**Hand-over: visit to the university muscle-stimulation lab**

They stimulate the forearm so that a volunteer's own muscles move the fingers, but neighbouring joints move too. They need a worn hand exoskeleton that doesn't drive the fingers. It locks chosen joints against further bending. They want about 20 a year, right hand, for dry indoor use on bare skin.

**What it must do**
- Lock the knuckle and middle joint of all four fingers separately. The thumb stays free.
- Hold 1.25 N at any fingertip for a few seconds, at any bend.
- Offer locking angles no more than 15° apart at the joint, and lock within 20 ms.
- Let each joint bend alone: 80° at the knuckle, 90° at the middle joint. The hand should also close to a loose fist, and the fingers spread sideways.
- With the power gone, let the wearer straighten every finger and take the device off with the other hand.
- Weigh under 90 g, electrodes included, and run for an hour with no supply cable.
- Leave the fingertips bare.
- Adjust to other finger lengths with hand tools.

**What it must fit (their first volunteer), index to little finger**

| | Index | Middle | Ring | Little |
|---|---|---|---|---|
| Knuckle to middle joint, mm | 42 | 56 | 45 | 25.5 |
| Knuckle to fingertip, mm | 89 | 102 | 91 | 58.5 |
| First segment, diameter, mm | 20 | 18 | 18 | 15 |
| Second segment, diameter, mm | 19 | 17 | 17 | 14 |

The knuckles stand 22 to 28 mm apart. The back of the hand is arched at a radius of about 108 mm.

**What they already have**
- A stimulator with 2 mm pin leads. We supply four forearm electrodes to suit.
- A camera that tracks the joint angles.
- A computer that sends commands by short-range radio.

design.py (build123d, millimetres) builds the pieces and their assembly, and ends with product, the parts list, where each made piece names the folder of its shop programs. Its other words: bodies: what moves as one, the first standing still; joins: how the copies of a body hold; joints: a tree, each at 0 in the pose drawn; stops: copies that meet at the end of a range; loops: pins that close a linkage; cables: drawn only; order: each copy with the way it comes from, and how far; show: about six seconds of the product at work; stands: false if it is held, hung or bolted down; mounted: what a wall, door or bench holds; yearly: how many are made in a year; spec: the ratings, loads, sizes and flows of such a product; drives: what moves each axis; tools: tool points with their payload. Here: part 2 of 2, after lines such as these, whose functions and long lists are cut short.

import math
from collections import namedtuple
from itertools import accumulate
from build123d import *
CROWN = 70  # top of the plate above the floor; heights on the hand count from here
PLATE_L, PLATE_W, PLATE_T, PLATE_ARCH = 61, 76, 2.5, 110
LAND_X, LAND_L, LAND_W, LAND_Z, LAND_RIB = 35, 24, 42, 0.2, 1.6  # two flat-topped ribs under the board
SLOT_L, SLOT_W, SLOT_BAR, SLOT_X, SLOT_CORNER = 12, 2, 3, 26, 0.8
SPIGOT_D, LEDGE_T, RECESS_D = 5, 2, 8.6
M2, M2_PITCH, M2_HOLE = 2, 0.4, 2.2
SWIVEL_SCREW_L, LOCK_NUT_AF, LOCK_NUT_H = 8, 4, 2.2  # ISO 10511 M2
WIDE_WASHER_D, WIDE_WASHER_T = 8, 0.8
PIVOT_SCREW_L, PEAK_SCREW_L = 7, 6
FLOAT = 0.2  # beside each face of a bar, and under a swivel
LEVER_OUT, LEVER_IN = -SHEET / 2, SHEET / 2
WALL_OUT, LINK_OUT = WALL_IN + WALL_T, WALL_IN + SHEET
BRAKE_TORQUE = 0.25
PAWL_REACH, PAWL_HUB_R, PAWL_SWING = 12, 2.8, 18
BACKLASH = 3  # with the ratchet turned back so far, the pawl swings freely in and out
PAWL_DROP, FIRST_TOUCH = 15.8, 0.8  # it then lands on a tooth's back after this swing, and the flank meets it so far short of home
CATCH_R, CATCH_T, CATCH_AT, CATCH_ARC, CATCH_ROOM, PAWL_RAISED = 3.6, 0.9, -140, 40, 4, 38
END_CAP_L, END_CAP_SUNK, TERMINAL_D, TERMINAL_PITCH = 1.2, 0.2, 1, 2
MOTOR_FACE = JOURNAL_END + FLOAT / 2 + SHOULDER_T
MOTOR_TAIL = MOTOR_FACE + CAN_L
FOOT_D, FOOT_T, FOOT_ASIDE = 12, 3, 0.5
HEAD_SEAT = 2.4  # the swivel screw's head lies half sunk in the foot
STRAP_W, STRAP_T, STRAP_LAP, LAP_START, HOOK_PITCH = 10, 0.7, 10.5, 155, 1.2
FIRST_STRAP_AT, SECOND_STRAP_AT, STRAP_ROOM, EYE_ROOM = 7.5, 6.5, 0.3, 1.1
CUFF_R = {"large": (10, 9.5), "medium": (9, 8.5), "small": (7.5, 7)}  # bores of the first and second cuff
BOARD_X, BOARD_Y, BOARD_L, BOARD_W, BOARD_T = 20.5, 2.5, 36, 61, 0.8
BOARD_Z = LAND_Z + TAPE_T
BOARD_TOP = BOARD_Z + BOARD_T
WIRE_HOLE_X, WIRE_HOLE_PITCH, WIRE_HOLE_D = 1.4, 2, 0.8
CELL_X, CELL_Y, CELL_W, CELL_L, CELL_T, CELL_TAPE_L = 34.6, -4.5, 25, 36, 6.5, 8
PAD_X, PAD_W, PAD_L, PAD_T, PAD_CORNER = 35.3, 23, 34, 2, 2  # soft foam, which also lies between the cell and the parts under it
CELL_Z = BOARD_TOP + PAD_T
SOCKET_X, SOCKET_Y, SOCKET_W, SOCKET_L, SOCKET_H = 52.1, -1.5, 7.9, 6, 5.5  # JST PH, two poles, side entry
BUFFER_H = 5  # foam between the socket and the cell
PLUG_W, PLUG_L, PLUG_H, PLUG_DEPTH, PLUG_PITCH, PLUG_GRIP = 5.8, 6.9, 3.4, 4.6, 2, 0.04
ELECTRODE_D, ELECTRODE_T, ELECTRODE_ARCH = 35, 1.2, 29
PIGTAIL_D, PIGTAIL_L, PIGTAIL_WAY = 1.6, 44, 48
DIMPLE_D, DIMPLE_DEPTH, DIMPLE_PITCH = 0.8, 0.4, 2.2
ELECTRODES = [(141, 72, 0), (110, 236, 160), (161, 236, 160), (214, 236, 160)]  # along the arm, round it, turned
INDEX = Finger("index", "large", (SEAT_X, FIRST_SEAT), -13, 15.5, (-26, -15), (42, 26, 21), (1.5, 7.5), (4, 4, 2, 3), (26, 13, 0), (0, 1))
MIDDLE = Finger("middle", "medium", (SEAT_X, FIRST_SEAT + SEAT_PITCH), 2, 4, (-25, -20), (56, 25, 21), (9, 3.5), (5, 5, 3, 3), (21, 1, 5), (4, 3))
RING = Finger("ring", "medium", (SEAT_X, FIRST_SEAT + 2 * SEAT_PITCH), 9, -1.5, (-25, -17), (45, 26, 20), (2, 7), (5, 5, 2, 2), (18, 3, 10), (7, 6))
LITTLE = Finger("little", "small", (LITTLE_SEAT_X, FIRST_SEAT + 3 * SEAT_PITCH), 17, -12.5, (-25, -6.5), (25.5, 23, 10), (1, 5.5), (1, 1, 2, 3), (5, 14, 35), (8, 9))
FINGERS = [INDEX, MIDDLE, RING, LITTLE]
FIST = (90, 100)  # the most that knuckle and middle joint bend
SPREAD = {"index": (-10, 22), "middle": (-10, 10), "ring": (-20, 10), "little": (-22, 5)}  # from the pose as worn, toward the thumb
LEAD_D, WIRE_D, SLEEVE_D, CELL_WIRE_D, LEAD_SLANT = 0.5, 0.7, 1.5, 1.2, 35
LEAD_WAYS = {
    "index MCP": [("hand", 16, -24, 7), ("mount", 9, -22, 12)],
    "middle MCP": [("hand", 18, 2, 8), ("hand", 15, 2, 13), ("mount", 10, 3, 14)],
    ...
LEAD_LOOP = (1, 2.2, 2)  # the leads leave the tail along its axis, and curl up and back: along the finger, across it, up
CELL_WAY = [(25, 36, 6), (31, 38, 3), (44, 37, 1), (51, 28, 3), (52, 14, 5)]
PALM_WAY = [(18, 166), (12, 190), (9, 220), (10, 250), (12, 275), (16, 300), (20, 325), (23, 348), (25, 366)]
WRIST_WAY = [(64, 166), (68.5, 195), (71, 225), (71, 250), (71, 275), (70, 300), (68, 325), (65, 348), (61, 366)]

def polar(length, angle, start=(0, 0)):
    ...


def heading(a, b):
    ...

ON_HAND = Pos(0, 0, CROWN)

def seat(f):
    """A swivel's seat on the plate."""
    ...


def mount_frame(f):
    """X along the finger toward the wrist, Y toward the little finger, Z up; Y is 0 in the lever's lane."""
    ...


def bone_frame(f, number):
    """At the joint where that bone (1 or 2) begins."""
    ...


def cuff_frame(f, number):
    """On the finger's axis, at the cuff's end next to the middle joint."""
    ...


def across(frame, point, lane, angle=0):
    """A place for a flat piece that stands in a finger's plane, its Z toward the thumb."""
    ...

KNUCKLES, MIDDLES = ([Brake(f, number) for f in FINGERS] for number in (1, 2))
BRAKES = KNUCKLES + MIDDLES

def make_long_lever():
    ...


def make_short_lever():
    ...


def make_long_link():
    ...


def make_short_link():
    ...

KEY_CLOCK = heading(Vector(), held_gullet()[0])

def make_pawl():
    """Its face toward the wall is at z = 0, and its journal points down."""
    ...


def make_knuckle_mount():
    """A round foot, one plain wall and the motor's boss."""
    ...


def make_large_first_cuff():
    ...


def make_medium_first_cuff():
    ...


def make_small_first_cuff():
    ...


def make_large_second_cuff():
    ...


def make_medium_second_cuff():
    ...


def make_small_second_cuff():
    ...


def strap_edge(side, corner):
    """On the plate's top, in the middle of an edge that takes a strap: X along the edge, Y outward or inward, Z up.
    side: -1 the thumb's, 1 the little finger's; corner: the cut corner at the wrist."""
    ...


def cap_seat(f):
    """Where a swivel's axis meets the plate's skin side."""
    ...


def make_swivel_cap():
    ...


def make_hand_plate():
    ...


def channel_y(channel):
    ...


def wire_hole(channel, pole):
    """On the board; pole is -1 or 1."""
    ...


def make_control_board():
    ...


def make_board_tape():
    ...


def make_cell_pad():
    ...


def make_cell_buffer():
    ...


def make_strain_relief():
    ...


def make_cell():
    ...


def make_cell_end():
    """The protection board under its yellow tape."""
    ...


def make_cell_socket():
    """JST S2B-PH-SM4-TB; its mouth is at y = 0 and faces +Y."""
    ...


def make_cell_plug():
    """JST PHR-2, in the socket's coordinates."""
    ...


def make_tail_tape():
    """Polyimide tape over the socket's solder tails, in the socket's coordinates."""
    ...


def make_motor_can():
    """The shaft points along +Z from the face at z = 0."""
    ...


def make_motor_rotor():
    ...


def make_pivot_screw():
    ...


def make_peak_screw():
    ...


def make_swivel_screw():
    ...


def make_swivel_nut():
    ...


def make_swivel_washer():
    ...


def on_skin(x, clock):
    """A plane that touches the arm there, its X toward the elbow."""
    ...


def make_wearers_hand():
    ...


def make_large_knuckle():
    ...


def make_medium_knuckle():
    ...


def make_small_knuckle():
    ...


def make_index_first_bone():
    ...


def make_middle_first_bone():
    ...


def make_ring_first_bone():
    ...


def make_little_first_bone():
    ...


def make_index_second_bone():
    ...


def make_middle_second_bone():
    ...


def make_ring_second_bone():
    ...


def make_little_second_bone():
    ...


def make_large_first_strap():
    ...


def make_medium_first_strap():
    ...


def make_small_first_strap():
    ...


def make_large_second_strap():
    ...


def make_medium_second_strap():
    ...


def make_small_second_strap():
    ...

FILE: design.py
def hand_strap(way, corner):
    """Loop tape round the hand. Each end goes through a slot, round its bar and back, where a tab of hooks on the same face grips the loops."""
    def taut(edge, first):
        return [Plane(edge.origin + (first.origin - edge.origin) * t + first.z_dir * 6 * STRAP_T * t * (1 - t), x_dir=edge.x_dir + (first.x_dir - edge.x_dir) * t, z_dir=edge.z_dir)
                for t in (0, 0.3, 0.65)]

    on_hand = [on_skin(x, clock).offset(STRAP_T) for x, clock in way]
    edges = [Plane(strap_edge(side, corner) * Pos(0, side * (EYE_ROOM + 0.5), -1)) for side in (-1, 1)]
    places = [*taut(edges[0], on_hand[0]), *on_hand, *taut(edges[1], on_hand[-1])[::-1]]
    sections = []
    for k, place in enumerate(places):
        run = places[min(k + 1, len(places) - 1)].origin - places[max(k - 1, 0)].origin
        wide = run.cross(place.z_dir) if 2 < k < len(places) - 3 else place.x_dir
        wide *= math.copysign(1, wide.X)
        sections.append(Plane(place.origin, x_dir=wide, z_dir=wide.cross(run).cross(wide)))

    def band(planes, layers):
        rings = [[plane.from_local_coords((u * STRAP_W / 2, (v - 0.5) * STRAP_T)) for u, v in ((-1, 0), (1, 0), (1, layers), (-1, layers))] for plane in planes]
        lengths = [0, *accumulate((b.origin - a.origin).length for a, b in zip(planes, planes[1:]))]
        rails = [Edge.make_spline(list(corners), tangents=[planes[0].z_dir, planes[-1].z_dir], parameters=lengths, scale=False) for corners in zip(*rings)]
        sides = [Face.make_surface_from_curves(a, b) for a, b in zip(rails, rails[1:] + rails[:1])]
        rows = int(lengths[-1] / HOOK_PITCH) if layers > 1 else 0
        with BuildPart() as run:
            add(Solid(Shell([*sides, Face(Wire.make_polygon(rings[0])), Face(Wire.make_polygon(rings[-1]))])))
            edges = [(rails[2] @ (k / rows), rails[3] @ (k / rows)) for k in range(2, rows - 1)]
            for a, b in edges:  # between the rows of hooks
                with Locations(Plane((a + b) / 2, z_dir=b - a)):
                    Cylinder(STRAP_T / 3, STRAP_W + 1, mode=Mode.SUBTRACT)
        return run.part

    runs = [band(sections[:4], 2), band(sections[3:-3], 1), band(sections[-4:], 2)]  # the two tails lie back on the taut runs
    with BuildPart() as strap:
        add(runs)
        for side in (-1, 1):
            with BuildSketch(Plane(strap_edge(side, corner) * Pos(0, side * (EYE_ROOM / 2 - SLOT_BAR / 2), -PLATE_T / 2) * Plane.YZ.location)):
                RectangleRounded(SLOT_BAR + EYE_ROOM + 0.2 + 2 * STRAP_T, PLATE_T + 0.3 + 2 * STRAP_T, STRAP_T + 0.2)
                RectangleRounded(SLOT_BAR + EYE_ROOM + 0.2, PLATE_T + 0.3, 0.2, mode=Mode.SUBTRACT)
            extrude(amount=STRAP_W / 2 + 0.4, both=True)
    return strap.part


def make_palm_strap():
    return hand_strap(PALM_WAY, False)


def make_wrist_strap():
    return hand_strap(WRIST_WAY, True)


def make_electrode():
    """A round fabric electrode bent to the arm, which runs along X, with its pigtail and 2 mm pin socket."""
    def on_arm(flat, lift):
        return Pos(flat.X, 0, -ELECTRODE_ARCH) * Rot(X=-math.degrees(flat.Y / ELECTRODE_ARCH)) * Pos(0, 0, ELECTRODE_ARCH + lift)

    grid = [place.position for place in HexLocations(DIMPLE_PITCH / 2, 21, 19)]
    under_lead = [p for p in grid if (q := p.rotate(Axis.Z, -PIGTAIL_WAY)).X > 0 and abs(q.Y) < PIGTAIL_D]
    dimples = [on_arm(p, ELECTRODE_T) for p in grid if p.length < ELECTRODE_D / 2 - DIMPLE_D and p not in under_lead]
    with BuildPart() as electrode:
        with BuildSketch(Plane.YZ), Locations((0, -ELECTRODE_ARCH)):
            Circle(ELECTRODE_ARCH + ELECTRODE_T)
            Circle(ELECTRODE_ARCH, mode=Mode.SUBTRACT)
        extrude(amount=ELECTRODE_D, both=True)
        Cylinder(ELECTRODE_D / 2, ELECTRODE_D, mode=Mode.INTERSECT)
        with Locations(*dimples):  # the facing is perforated
            Cylinder(DIMPLE_D / 2, 2 * DIMPLE_DEPTH, mode=Mode.SUBTRACT)
        with BuildLine() as lead:
            Spline(*[on_arm(polar(run, PIGTAIL_WAY), lift).position for run, lift in ((2, ELECTRODE_T), (ELECTRODE_D / 2, ELECTRODE_T + 0.4), (30, 2.4), (PIGTAIL_L, 2.6))])
        with BuildSketch(Plane(lead.line @ 0, z_dir=lead.line % 0)):
            Circle(PIGTAIL_D / 2)
        sweep(path=lead.line)
        with Locations(Plane(lead.line @ 1, z_dir=lead.line % 1).offset(4.5)):
            Cylinder(1.7, 10)
    return electrode.part


# ================================================================ places
def lever_place(b):
    return across(b.frame, b.ratchet, LEVER_IN, heading(b.ratchet, b.peak))


def link_place(b):
    return across(b.frame, b.lug, LINK_OUT, heading(b.lug, b.peak))


def ratchet_screw_place(b):
    return across(b.frame, b.ratchet, LEVER_OUT - FLOAT)


def peak_screw_place(b):
    return across(b.frame, b.peak, LEVER_OUT - FLOAT)


def lug_screw_place(b):
    return across(b.frame, b.lug, LINK_OUT + FLOAT) * Rot(X=180)


def swivel_place(f, height):
    return mount_frame(f) * Pos(0, -FOOT_ASIDE, height)


def strap_place(f, number):
    return cuff_frame(f, number) * Pos(FIRST_STRAP_AT if number == 1 else -SECOND_STRAP_AT - STRAP_W, 0, 0)


def electrode_place(x, clock, turn):
    return ON_HAND * on_skin(x, clock).location * Pos(0, 0, 0.1) * Rot(Z=turn)


SOCKET_PLACE = ON_HAND * Pos(SOCKET_X, SOCKET_Y + SOCKET_L / 2, BOARD_TOP)

if __name__ == "__main__":
    mount, pawl, can, rotor = make_knuckle_mount(), make_pawl(), make_motor_can(), make_motor_rotor()
    long_lever, short_lever, long_link, short_link = make_long_lever(), make_short_lever(), make_long_link(), make_short_link()
    pivot_screw, peak_screw, swivel_screw = make_pivot_screw(), make_peak_screw(), make_swivel_screw()
    swivel_nut, swivel_washer, swivel_cap, relief = make_swivel_nut(), make_swivel_washer(), make_swivel_cap(), make_strain_relief()
    medium_first_cuff, medium_second_cuff = make_medium_first_cuff(), make_medium_second_cuff()
    medium_first_strap, medium_second_strap = make_medium_first_strap(), make_medium_second_strap()
    electrode, medium_knuckle = make_electrode(), make_medium_knuckle()
    assembly = Compound(children=[
        ON_HAND * make_hand_plate(),  # Hand plate-1
        ON_HAND * Pos(LAND_X, BOARD_Y, LAND_Z) * make_board_tape(),  # Board tape-1
        ON_HAND * Pos(BOARD_X, BOARD_Y, BOARD_Z) * make_control_board(),  # Control board-1
        ON_HAND * Pos(PAD_X, CELL_Y + CELL_L / 2, BOARD_TOP) * make_cell_pad(),  # Cell pad-1
        ON_HAND * Pos(CELL_X, CELL_Y, CELL_Z) * make_cell(),  # Cell-1
        ON_HAND * Pos(CELL_X, CELL_Y, CELL_Z) * make_cell_end(),  # Cell end-1
        SOCKET_PLACE * make_cell_socket(),  # Cell socket-1
        SOCKET_PLACE * make_cell_plug(),  # Cell plug-1
        SOCKET_PLACE * Pos(-SOCKET_W / 2, -SOCKET_L / 2, SOCKET_H - BUFFER_H / 2) * Rot(Y=-90) * Rot(Z=90) * make_cell_buffer(),  # Cell buffer-1
        SOCKET_PLACE * make_tail_tape(),  # Tail tape-1
        *[mount_frame(f) * mount for f in FINGERS],  # Knuckle mount
        *[swivel_place(f, HEAD_SEAT) * swivel_screw for f in FINGERS],  # Swivel screw
        *[swivel_place(f, -LEDGE_T - FLOAT) * Rot(X=180) * swivel_washer for f in FINGERS],  # Swivel washer
        *[swivel_place(f, -LEDGE_T - FLOAT - WIDE_WASHER_T) * Rot(X=180) * swivel_nut for f in FINGERS],  # Swivel nut
        *[ON_HAND * cap_seat(f) * swivel_cap for f in FINGERS],  # Swivel cap
        cuff_frame(INDEX, 1) * make_large_first_cuff(),  # Large first cuff-1
        *[cuff_frame(f, 1) * medium_first_cuff for f in (MIDDLE, RING)],  # Medium first cuff
        cuff_frame(LITTLE, 1) * make_small_first_cuff(),  # Small first cuff-1
        cuff_frame(INDEX, 2) * make_large_second_cuff(),  # Large second cuff-1
        *[cuff_frame(f, 2) * medium_second_cuff for f in (MIDDLE, RING)],  # Medium second cuff
        cuff_frame(LITTLE, 2) * make_small_second_cuff(),  # Small second cuff-1
        *[lever_place(b) * long_lever for b in KNUCKLES],  # Long lever
        *[lever_place(b) * short_lever for b in MIDDLES],  # Short lever
        *[link_place(b) * long_link for b in KNUCKLES],  # Long link
        *[link_place(b) * short_link for b in MIDDLES],  # Short link
        *[across(b.frame, b.pawl, LEVER_IN, PAWL_SWING) * pawl for b in BRAKES],  # Pawl
        *[across(b.frame, b.pawl, MOTOR_FACE) * can for b in BRAKES],  # Motor can
        *[across(b.frame, b.pawl, MOTOR_FACE, PAWL_SWING + KEY_CLOCK) * rotor for b in BRAKES],  # Motor rotor
        *[ratchet_screw_place(b) * pivot_screw for b in BRAKES],  # Pivot screw
        *[lug_screw_place(b) * pivot_screw for b in BRAKES],  # Pivot screw
        *[peak_screw_place(b) * peak_screw for b in BRAKES],  # Peak screw
        *[ON_HAND * Pos(BOARD_X + WIRE_HOLE_X, BOARD_Y + channel_y(b.channel), BOARD_TOP) * relief for b in BRAKES],  # Strain relief
        strap_place(INDEX, 1) * make_large_first_strap(),  # Large first strap-1
        *[strap_place(f, 1) * medium_first_strap for f in (MIDDLE, RING)],  # Medium first strap
        strap_place(LITTLE, 1) * make_small_first_strap(),  # Small first strap-1
        strap_place(INDEX, 2) * make_large_second_strap(),  # Large second strap-1
        *[strap_place(f, 2) * medium_second_strap for f in (MIDDLE, RING)],  # Medium second strap
        strap_place(LITTLE, 2) * make_small_second_strap(),  # Small second strap-1
        ON_HAND * make_palm_strap(),  # Palm strap-1
        ON_HAND * make_wrist_strap(),  # Wrist strap-1
        *[electrode_place(*place) * electrode for place in ELECTRODES],  # Electrode
        ON_HAND * make_wearers_hand(),  # Wearers hand-1
        bone_frame(INDEX, 1) * make_large_knuckle(),  # Large knuckle-1
        *[bone_frame(f, 1) * medium_knuckle for f in (MIDDLE, RING)],  # Medium knuckle
        bone_frame(LITTLE, 1) * make_small_knuckle(),  # Small knuckle-1
        bone_frame(INDEX, 1) * make_index_first_bone(),  # Index first bone-1
        bone_frame(MIDDLE, 1) * make_middle_first_bone(),  # Middle first bone-1
        bone_frame(RING, 1) * make_ring_first_bone(),  # Ring first bone-1
        bone_frame(LITTLE, 1) * make_little_first_bone(),  # Little first bone-1
        bone_frame(INDEX, 2) * make_index_second_bone(),  # Index second bone-1
        bone_frame(MIDDLE, 2) * make_middle_second_bone(),  # Middle second bone-1
        bone_frame(RING, 2) * make_ring_second_bone(),  # Ring second bone-1
        bone_frame(LITTLE, 2) * make_little_second_bone(),  # Little second bone-1
    ])


# ================================================================ the product
def knuckle_of(f):
    return f"{f.size.capitalize()} knuckle-{2 if f is RING else 1}"


def worn(f, number, what):
    """The copy of a finger's cuff, strap or bone."""
    nth = "first" if number == 1 else "second"
    if what == "bone":
        return f"{f.name.capitalize()} {nth} bone-1"
    return f"{f.size.capitalize()} {nth} {what}-{2 if f is RING else 1}"


Copies = namedtuple("Copies", "wall cuff lever link pawl can rotor screws")


def copies(b):
    """The copies of one brake; screws at the ratchet, the peak and the lug."""
    k, n = BRAKES.index(b) + 1, FINGERS.index(b.finger) + 1
    size = "Long" if b.number == 1 else "Short"
    return Copies(f"Knuckle mount-{n}" if b.number == 1 else worn(b.finger, 1, "cuff"), worn(b.finger, b.number, "cuff"), f"{size} lever-{n}", f"{size} link-{n}",
                  f"Pawl-{k}", f"Motor can-{k}", f"Motor rotor-{k}", [f"Pivot screw-{k}", f"Peak screw-{k}", f"Pivot screw-{k + len(BRAKES)}"])


def way(frame, direction):
    return tuple((frame * Pos(*direction)).position - frame.position)


def aside(f):
    """A finger that spreads takes its neighbours along."""
    n = FINGERS.index(f)
    return {**{f"{g.name} spread": SPREAD[g.name][1] for g in FINGERS[:n]}, **{f"{g.name} spread": SPREAD[g.name][0] for g in FINGERS[:n:-1]}}


bodies, joins, joints, loops, stops, drives, order = {"hand": []}, [], [], [], [], [], []
for n, f in enumerate(FINGERS, 1):
    swivel = {"type": "hinge", "on": "hand", "at": tuple((ON_HAND * seat(f)).position), "axis": way(seat(f), (0, 0, 1))}
    joints += [{"name": f"{f.name} spread", "moves": f"{f.name} knuckle", "range": SPREAD[f.name], "after": aside(f), "holds_by": "hand", **swivel},
               {"name": f"{f.name} swivel", "moves": f"{f.name} mount", **swivel}]
    bodies.update({f"{f.name} knuckle": [knuckle_of(f)], f"{f.name} mount": [f"{name}-{n}" for name in ("Knuckle mount", "Swivel screw", "Swivel washer", "Swivel nut")]})

for b in BRAKES:
    c, f, back = copies(b), b.finger, tuple(-v for v in b.axis)
    strap, bone = worn(f, b.number, "strap"), worn(f, b.number, "bone")
    bodies[b.base] += [c.can, c.screws[0]]
    bodies[b.bone] = [c.cuff, strap, bone, c.screws[2]]
    bodies.update({f"{b.name} lever": [c.lever], f"{b.name} link": [c.link, c.screws[1]], f"{b.name} pawl": [c.pawl, c.rotor]})
    joins += [[c.can, c.wall, "glue"],  # epoxy, on the can's sides only; the pawl slides on its key and takes none
              [strap, c.cuff, "tie"], [strap, bone, "tie"]]  # hook-and-loop tape closed on itself
    joints += [
        # The wearer's muscles move and hold the joint; the engaged pawl stops it from bending further
        {"name": b.name, "type": "hinge", "on": f"{f.name} knuckle" if b.number == 1 else b.base, "moves": b.bone, "at": b.at(b.joint), "axis": b.axis,
         "range": [-b.bent, FIST[b.number - 1] - b.bent], "holds_by": "hand"},
        {"name": f"{b.name} lever", "type": "hinge", "on": b.base, "moves": f"{b.name} lever", "at": b.at(b.ratchet), "axis": b.axis},
        {"name": f"{b.name} peak", "type": "hinge", "on": f"{b.name} lever", "moves": f"{b.name} link", "at": b.at(b.peak), "axis": b.axis},
        {"name": f"{b.name} pawl", "type": "hinge", "on": b.base, "moves": f"{b.name} pawl", "at": b.at(b.pawl), "axis": back,
         "range": [0, PAWL_DROP], "after": {b.name: b.locks_at(45)}}]
    stops += [{"joint": f"{b.name} pawl", "at": 0, "between": [c.pawl, c.wall]}, {"joint": f"{b.name} pawl", "at": PAWL_DROP, "between": [c.pawl, c.lever]}]
    loops.append({"between": [f"{b.name} link", b.bone], "at": b.at(b.lug), "axis": b.axis})
    drives.append({"joint": f"{b.name} pawl", "by": [c.can, c.rotor], "rated": 0.00003, "peak": 0.0001, "speed": 1000})  # direct; the peak is the stall at 0.13 A

RELIEFS = [f"Strain relief-{k}" for k in range(1, len(BRAKES) + 1)]
TAPED = [("Board tape-1", "Hand plate-1"), ("Control board-1", "Board tape-1"), ("Cell pad-1", "Control board-1"), ("Cell-1", "Cell pad-1"),
         ("Cell end-1", "Cell pad-1"), ("Cell buffer-1", "Cell socket-1"), ("Tail tape-1", "Control board-1")]
joins += [*[[*pair, "glue"] for pair in TAPED],  # self-adhesive, and peeled off to change cell or board
          *[[relief, "Control board-1", "glue"] for relief in RELIEFS],
          *[[f"Swivel cap-{n}", "Hand plate-1", "glue"] for n in range(1, len(FINGERS) + 1)],  # a thin bead of sealant, which lets go when the cap is prised
          ["Cell socket-1", "Control board-1", "solder"],
          ["Cell plug-1", "Cell socket-1", "press"],  # a friction lock, pulled by hand to charge the cell
          *[[strap, held, "tie"] for strap in ("Palm strap-1", "Wrist strap-1") for held in ("Hand plate-1", "Wearers hand-1")],  # hook-and-loop
          *[[f"Electrode-{n}", "Wearers hand-1", "glue"] for n in range(1, len(ELECTRODES) + 1)]]  # their own gel, which peels off


def put(what, direction, travel=15):
    return {"put": what if isinstance(what, list) else [what], "from": direction, "travel": travel}


def brake_steps(b):
    """The pawl is turned into its bayonet, and the motor goes in from the other side, weight first, to its shoulder; then the lever, the link, and the cuff at the link's foot."""
    c, near, far = copies(b), b.axis, tuple(-v for v in b.axis)
    return [{**put(c.pawl, near), "turn": {"at": b.at(b.pawl), "axis": far, "angle": PAWL_SWING + PAWL_RAISED}},
            put([c.can, c.rotor], far), put(c.lever, near), put(c.screws[0], near), put(c.link, far), put(c.screws[1], near),
            put(c.cuff if b.number == 2 else f"@{b.finger.name} cuffs", near, 30), put(c.screws[2], far)]


UP, DOWN = (0, 0, 1), (0, 0, -1)
for mcp, pip in zip(KNUCKLES, MIDDLES):
    order += [{"group": f"{mcp.finger.name} cuffs", "steps": [{"put": [copies(pip).wall]}, *brake_steps(pip)]},
              {"group": f"{mcp.finger.name} finger", "steps": [{"put": [copies(mcp).wall]}, *brake_steps(mcp)]}]
order += [{"put": ["Hand plate-1"]}]
for n, f in reversed(list(enumerate(FINGERS, 1))):
    up, down = way(seat(f), UP), way(seat(f), DOWN)
    order += [{"put": [f"@{f.name} finger"], "path": [way(seat(f), (0, 0, 3)), way(seat(f), (0, -60, 40))]},
              put(f"Swivel screw-{n}", up), put(f"Swivel washer-{n}", down), put(f"Swivel nut-{n}", down), put(f"Swivel cap-{n}", way(cap_seat(f), DOWN))]
order += [put("Board tape-1", UP), {"group": "board", "steps": [{"put": ["Control board-1"]}, put("Cell socket-1", UP)]}, put("@board", UP),
          *[{"put": [relief], "in_place": "poured"} for relief in RELIEFS], put("Tail tape-1", UP), put("Cell buffer-1", UP),
          put("Cell pad-1", UP), put(["Cell-1", "Cell end-1"], UP), put("Cell plug-1", (0, 1, 0)),
          put(["Wearers hand-1", *map(knuckle_of, FINGERS), *[worn(f, number, "bone") for f in FINGERS for number in (1, 2)]], (0.2, 0, -1), 120),
          *[{"put": [strap], "in_place": "wound"} for strap in ("Palm strap-1", "Wrist strap-1", *[worn(f, number, "strap") for f in FINGERS for number in (1, 2)])],
          *[put(f"Electrode-{n}", way(electrode_place(*place), UP)) for n, place in enumerate(ELECTRODES, 1)]]


def cable(d, colour, stations):
    return {"d": d, "finish": f"{colour} plastic", "through": [[body, tuple(point), tuple(heading.normalized())] for body, point, heading in stations]}


def runs_through(points):
    """Each inner point with the way that a smooth line takes there."""
    return [(here, ((after - here).normalized() + (here - before).normalized()).normalized()) for before, here, after in zip(points, points[1:], points[2:])]


def strand(stations, pole, d):
    """One wire of a twisted pair: it changes sides from each station to the next."""
    wire = []
    for k, (body, point, run) in enumerate(stations):
        aside = run.cross(Vector(0.2, 0.1, 1)).normalized() * pole * (-1) ** k
        wire.append((body, point + aside * 0.6 * d, run + run.cross(aside) * 0.25 * d))
    return wire


def motor_cables(b):
    """From the board's two holes to the two terminals on the motor's tail, where the maker of the motor has potted the leads."""
    holes = {pole: Vector(*wire_hole(b.channel, pole)) + Vector(BOARD_X, BOARD_Y, CROWN + BOARD_TOP) for pole in (-1, 1)}
    back, out, up = LEAD_LOOP
    points = [holes[1], *[Vector(x, y, CROWN + z) for _, x, y, z in LEAD_WAYS[b.name]], Vector(b.at(b.pawl + Vector(back, up), MOTOR_TAIL + out))]
    stations = [(body if body == "hand" else f"{b.finger.name} {body}", here, run) for (body, *_), (here, run) in zip(LEAD_WAYS[b.name], runs_through(points))]
    wires = []
    for pole, colour in ((1, "#b3202a"), (-1, "#1c2f6b")):
        start = ("hand", holes[pole], Vector(0, 0, 1).rotate(Axis.Y, -LEAD_SLANT))
        tail = Vector(b.at(b.pawl + Vector(pole * TERMINAL_PITCH / 2, 0), MOTOR_TAIL))
        curl = Vector(b.at(b.pawl + Vector(back + pole * LEAD_D, up), MOTOR_TAIL + out))
        end = [(b.base, *runs_through([points[-2], curl, tail])[0]), (b.base, tail, Vector(b.axis))]
        if b.number == 1:
            wires.append(cable(LEAD_D, colour, [start, *strand(stations, pole, LEAD_D), *end]))
            continue
        run = (stations[-3][1] - stations[-4][1]).normalized()
        aside = run.cross(Vector(0, 0, 1)).normalized() * pole * 0.6 * SLEEVE_D
        splice = [(body, point + aside, run) for body, point, _ in stations[-4:-2]]
        wires += [cable(WIRE_D, "black", [start, *strand(stations[:-4], pole, WIRE_D), splice[0]]), cable(SLEEVE_D, "black", splice),
                  cable(LEAD_D, colour, [splice[1], *strand(stations[-2:], pole, LEAD_D), *end])]
    return wires


def cell_cable(pole, colour):
    """From the cell's taped end, along its wrist side, to the plug; the red lead runs outside."""
    start = Vector(CELL_X - CELL_W / 2 + 2.5 - pole * 0.7, CELL_Y + CELL_L, CROWN + CELL_Z + CELL_T / 2)
    end = (SOCKET_PLACE * Pos(pole * PLUG_PITCH / 2, PLUG_L - PLUG_DEPTH, SOCKET_H / 2)).position
    points = [start, *[Vector(x, y, CROWN + z) for x, y, z in CELL_WAY], end]
    middle = [("hand", point - run.cross(Vector(0, 0, 1)) * pole * 0.7, run) for point, run in runs_through(points)]
    return cable(CELL_WIRE_D, colour, [("hand", start, Vector(0, 1, 0)), *middle, ("hand", end, Vector(0, -1, 0))])


# Rails: the cell gives 3.7 V (4.2 full) through its protection board, the red and black leads, the PH plug (2 A) and a resettable fuse (1.1 A)
# and the bridges' logic, 20 mA. Each brake motor (0.13 A for 12.5 ms) has its own DRV8837 bridge (1.8 A) and its own twisted pair: MCP on
# channels 1, 5, 8 and 9, PIP on 2, 4, 7 and 10; 3 and 6 are spare. There is no encoder, sensor, charger or stop button: a camera tracks the
# fingers, and with the switch off every bridge is open. A locked pawl then stays in, but the finger can still straighten and the straps open.
# To lock, a motor gets its 12.5 ms pulse and then, by PWM, its rated 0.03 N mm (40 mA) in place of a pawl spring: until the finger leans on
# the pawl, which then needs no current, and again whenever the camera sees that joint move. No motor frees a loaded pawl: to release,
# the extensor's electrodes ease the joint back, and the pulse is reversed.
# The electrodes' pigtails end in 2 mm sockets for the stimulator, a unit of its own that is left out with its leads.
cables = [*[wire for b in BRAKES for wire in motor_cables(b)], cell_cable(1, "#c0281e"), cell_cable(-1, "black")]


def bend(*bends, short=BACKLASH):
    """Each joint goes to the last tooth before its bend; index to little finger, knuckles first."""
    return {b.name: b.locks_at(angle, short) for b, angle in zip(BRAKES, bends) if angle is not None}


def pawls(angle, brakes=BRAKES):
    return {"move": {f"{b.name} pawl": angle for b in brakes}, "seconds": 0.2}


def hold(*bends):
    """The pawls drop in; the fingers lean on them; the fingers ease back; the pawls swing out."""
    return [pawls(PAWL_DROP), {"move": bend(*bends, short=FIRST_TOUCH), "seconds": 0.2}, {"move": {}, "seconds": 0.3}, {"move": bend(*bends), "seconds": 0.2}, pawls(0)]


def spread(*angles):
    return {f"{f.name} spread": angle for f, angle in zip(FINGERS, angles)}


STRAIGHT, FANNED = [KNUCKLES[0], *MIDDLES[:2]], (6, -7, -16, -18)
OPEN, LETTER_K, CLOSED = (8, 8, 8, 8, 8, 8, 8, 8), (8, 50, 65, 65, 8, 8, 65, 65), (75, 75, 80, 75, 95, 95, 95, 95)
show = [{"move": {**bend(*OPEN), **spread(*FANNED)}, "seconds": 0.8}, pawls(PAWL_DROP, STRAIGHT),
        {"move": bend(*LETTER_K), "seconds": 0.9}, *hold(*LETTER_K),
        {"move": bend(*CLOSED), "seconds": 1}, *hold(*CLOSED),
        {"move": {**{b.name: 0 for b in BRAKES}, **spread(0, 0, 0, 0)}, "seconds": 1}]

RESIN = {"material": "resin", "finish": "frosted clear"}
ALUMINIUM = {"material": "aluminium 6061", "finish": "aluminium"}
POLYCARBONATE = {"material": "polycarbonate", "finish": "clear"}
STRAP = {"material": "fabric", "finish": "white fabric", "flexible": True}
FLESH = {"bought": "the wearer's hand", "material": "rubber", "finish": "#d6a083 plastic", "prop": True}
MOTOR = "DC vibration motor 11.6 x 4.6 x 4.8, 3 V, 14000 rpm, 0.13 A"
CELL = "lithium polymer pouch cell 652533, 3.7 V, 500 mAh, with protection board and leads"


def screw(name, length, pitch=M2_PITCH):
    return {"bought": name, "material": "stainless steel 304", "finish": "steel",
            "threads": [{"male": True, "d": M2, "pitch": pitch, "from": [0, 0, 0], "to": [0, 0, -length]}]}


def made(name, stuff):
    return {name: {"folder": name.lower().replace(" ", "_"), **stuff}}


pieces = {}
for name in ("Hand plate", "Swivel cap", "Knuckle mount", "Pawl", *[f"{size.capitalize()} {nth} cuff" for size in CUFF_R for nth in ("first", "second")]):
    pieces.update(made(name, RESIN))
for name in ("Long lever", "Short lever"):
    pieces.update(made(name, ALUMINIUM))
for name in ("Long link", "Short link"):
    pieces.update(made(name, POLYCARBONATE))
for name in ("Board tape", "Cell pad", "Cell buffer"):
    pieces.update(made(name, {"material": "foam", "finish": "white foam"}))
pieces.update(made("Control board", {"material": "FR4", "finish": "green"}))
pieces.update({name: {"bought": "hook-and-loop tape, 10 wide, as a cinch strap with a hook tab on the loop face at each end", **STRAP} for name in ("Palm strap", "Wrist strap")})

pieces.update({f"{size.capitalize()} {nth} strap": {"bought": "low-profile hook-and-loop tape, back to back, 10 wide, 0.7 thick", **STRAP}
               for size in CUFF_R for nth in ("first", "second")})
pieces.update({name: FLESH for name in ("Wearers hand", *[f"{size.capitalize()} knuckle" for size in CUFF_R], *[f"{f.name.capitalize()} {nth} bone" for f in FINGERS for nth in ("first", "second")])})
pieces.update({
    "Motor can": {"bought": MOTOR, "material": "steel", "finish": "steel", "grams": 0.6},
    "Motor rotor": {"bought": MOTOR, "material": "brass", "finish": "brass", "grams": 0.2},
    "Cell": {"bought": CELL, "material": "cell in aluminium foil", "finish": "aluminium", "grams": 8.5},
    "Cell end": {"bought": CELL, "material": "polyimide tape over a board", "finish": "#e2b90c plastic", "grams": 1.2},
    "Cell socket": {"bought": "JST PH socket S2B-PH-SM4-TB, 2 A", "material": "PA6", "finish": "white plastic", "grams": 0.3},
    "Cell plug": {"bought": "JST PH plug PHR-2, 2 A", "material": "PA6", "finish": "white plastic", "grams": 0.1},
    "Tail tape": {"bought": "polyimide tape 8 wide", "material": "polyimide", "finish": "#a99a10 plastic", "flexible": True},
    "Electrode": {"bought": "round self-adhesive EMS electrode with pigtail", "material": "fabric", "finish": "#cdd3dc fabric", "grams": 1.2},
    "Pivot screw": screw(f"thread-cutting pan head screw for plastics JCIS 10-70 M2x{PIVOT_SCREW_L}, cross recess", PIVOT_SCREW_L, -M2_PITCH),
    "Peak screw": screw(f"pan head screw JCIS 10-70 M2x{PEAK_SCREW_L}, cross recess, with nylon locking patch", PEAK_SCREW_L),
    "Swivel screw": screw(f"pan head screw JIS B 1111 M2x{SWIVEL_SCREW_L}, cross recess", SWIVEL_SCREW_L),
    "Swivel washer": {"bought": "wide washer 2.2 x 8 x 0.8", "material": "stainless steel 304", "finish": "steel"},
    "Strain relief": {"bought": "drop of clear neutral-cure silicone", "material": "silicone", "finish": "clear"},
    "Swivel nut": {"bought": "ISO10511 M2"}})


def brake_loads(b):
    """At the rated torque: the push across the lever's peak, which pawl and pivot take, and the link's pull on its lug with the finger straight, where it lifts the cuff most."""
    straight = (b.lug_at(0) - b.ratchet).length
    across_lever = 1000 * BRAKE_TORQUE / b.lever
    pull = across_lever / math.sin(math.acos((b.lever**2 + b.link**2 - straight**2) / (2 * b.lever * b.link)))
    return [{"on": copies(b).lever, "newtons": round(across_lever, 1), "at": b.at(b.peak), "way": way(lever_place(b), (0, 1, 0))},
            {"on": copies(b).cuff, "newtons": round(pull, 1), "at": b.at(b.lug, LEVER_IN), "way": way(link_place(b), (1, 0, 0))}]


product = {
    "name": "Hand exoskeleton with eight ratchet brakes",
    "yearly": 20,
    "stands": False, "mounted": ["Wearers hand-1"],  # it is worn, and the wearer holds the arm up
    "pieces": pieces, "bodies": bodies, "joins": joins, "joints": joints, "loops": loops, "stops": stops, "drives": drives, "order": order,
    "cables": cables, "show": show,
    "tools": [{"on": worn(f, 2, "cuff"), "at": tuple(cuff_frame(f, 2).position), "payload_kg": 0} for f in FINGERS],  # it only brakes, and lifts nothing
    "spec": {"grams": 82 + 5,
             "volts": 3.7,
             "loads": [load for b in BRAKES for load in brake_loads(b)]},
}
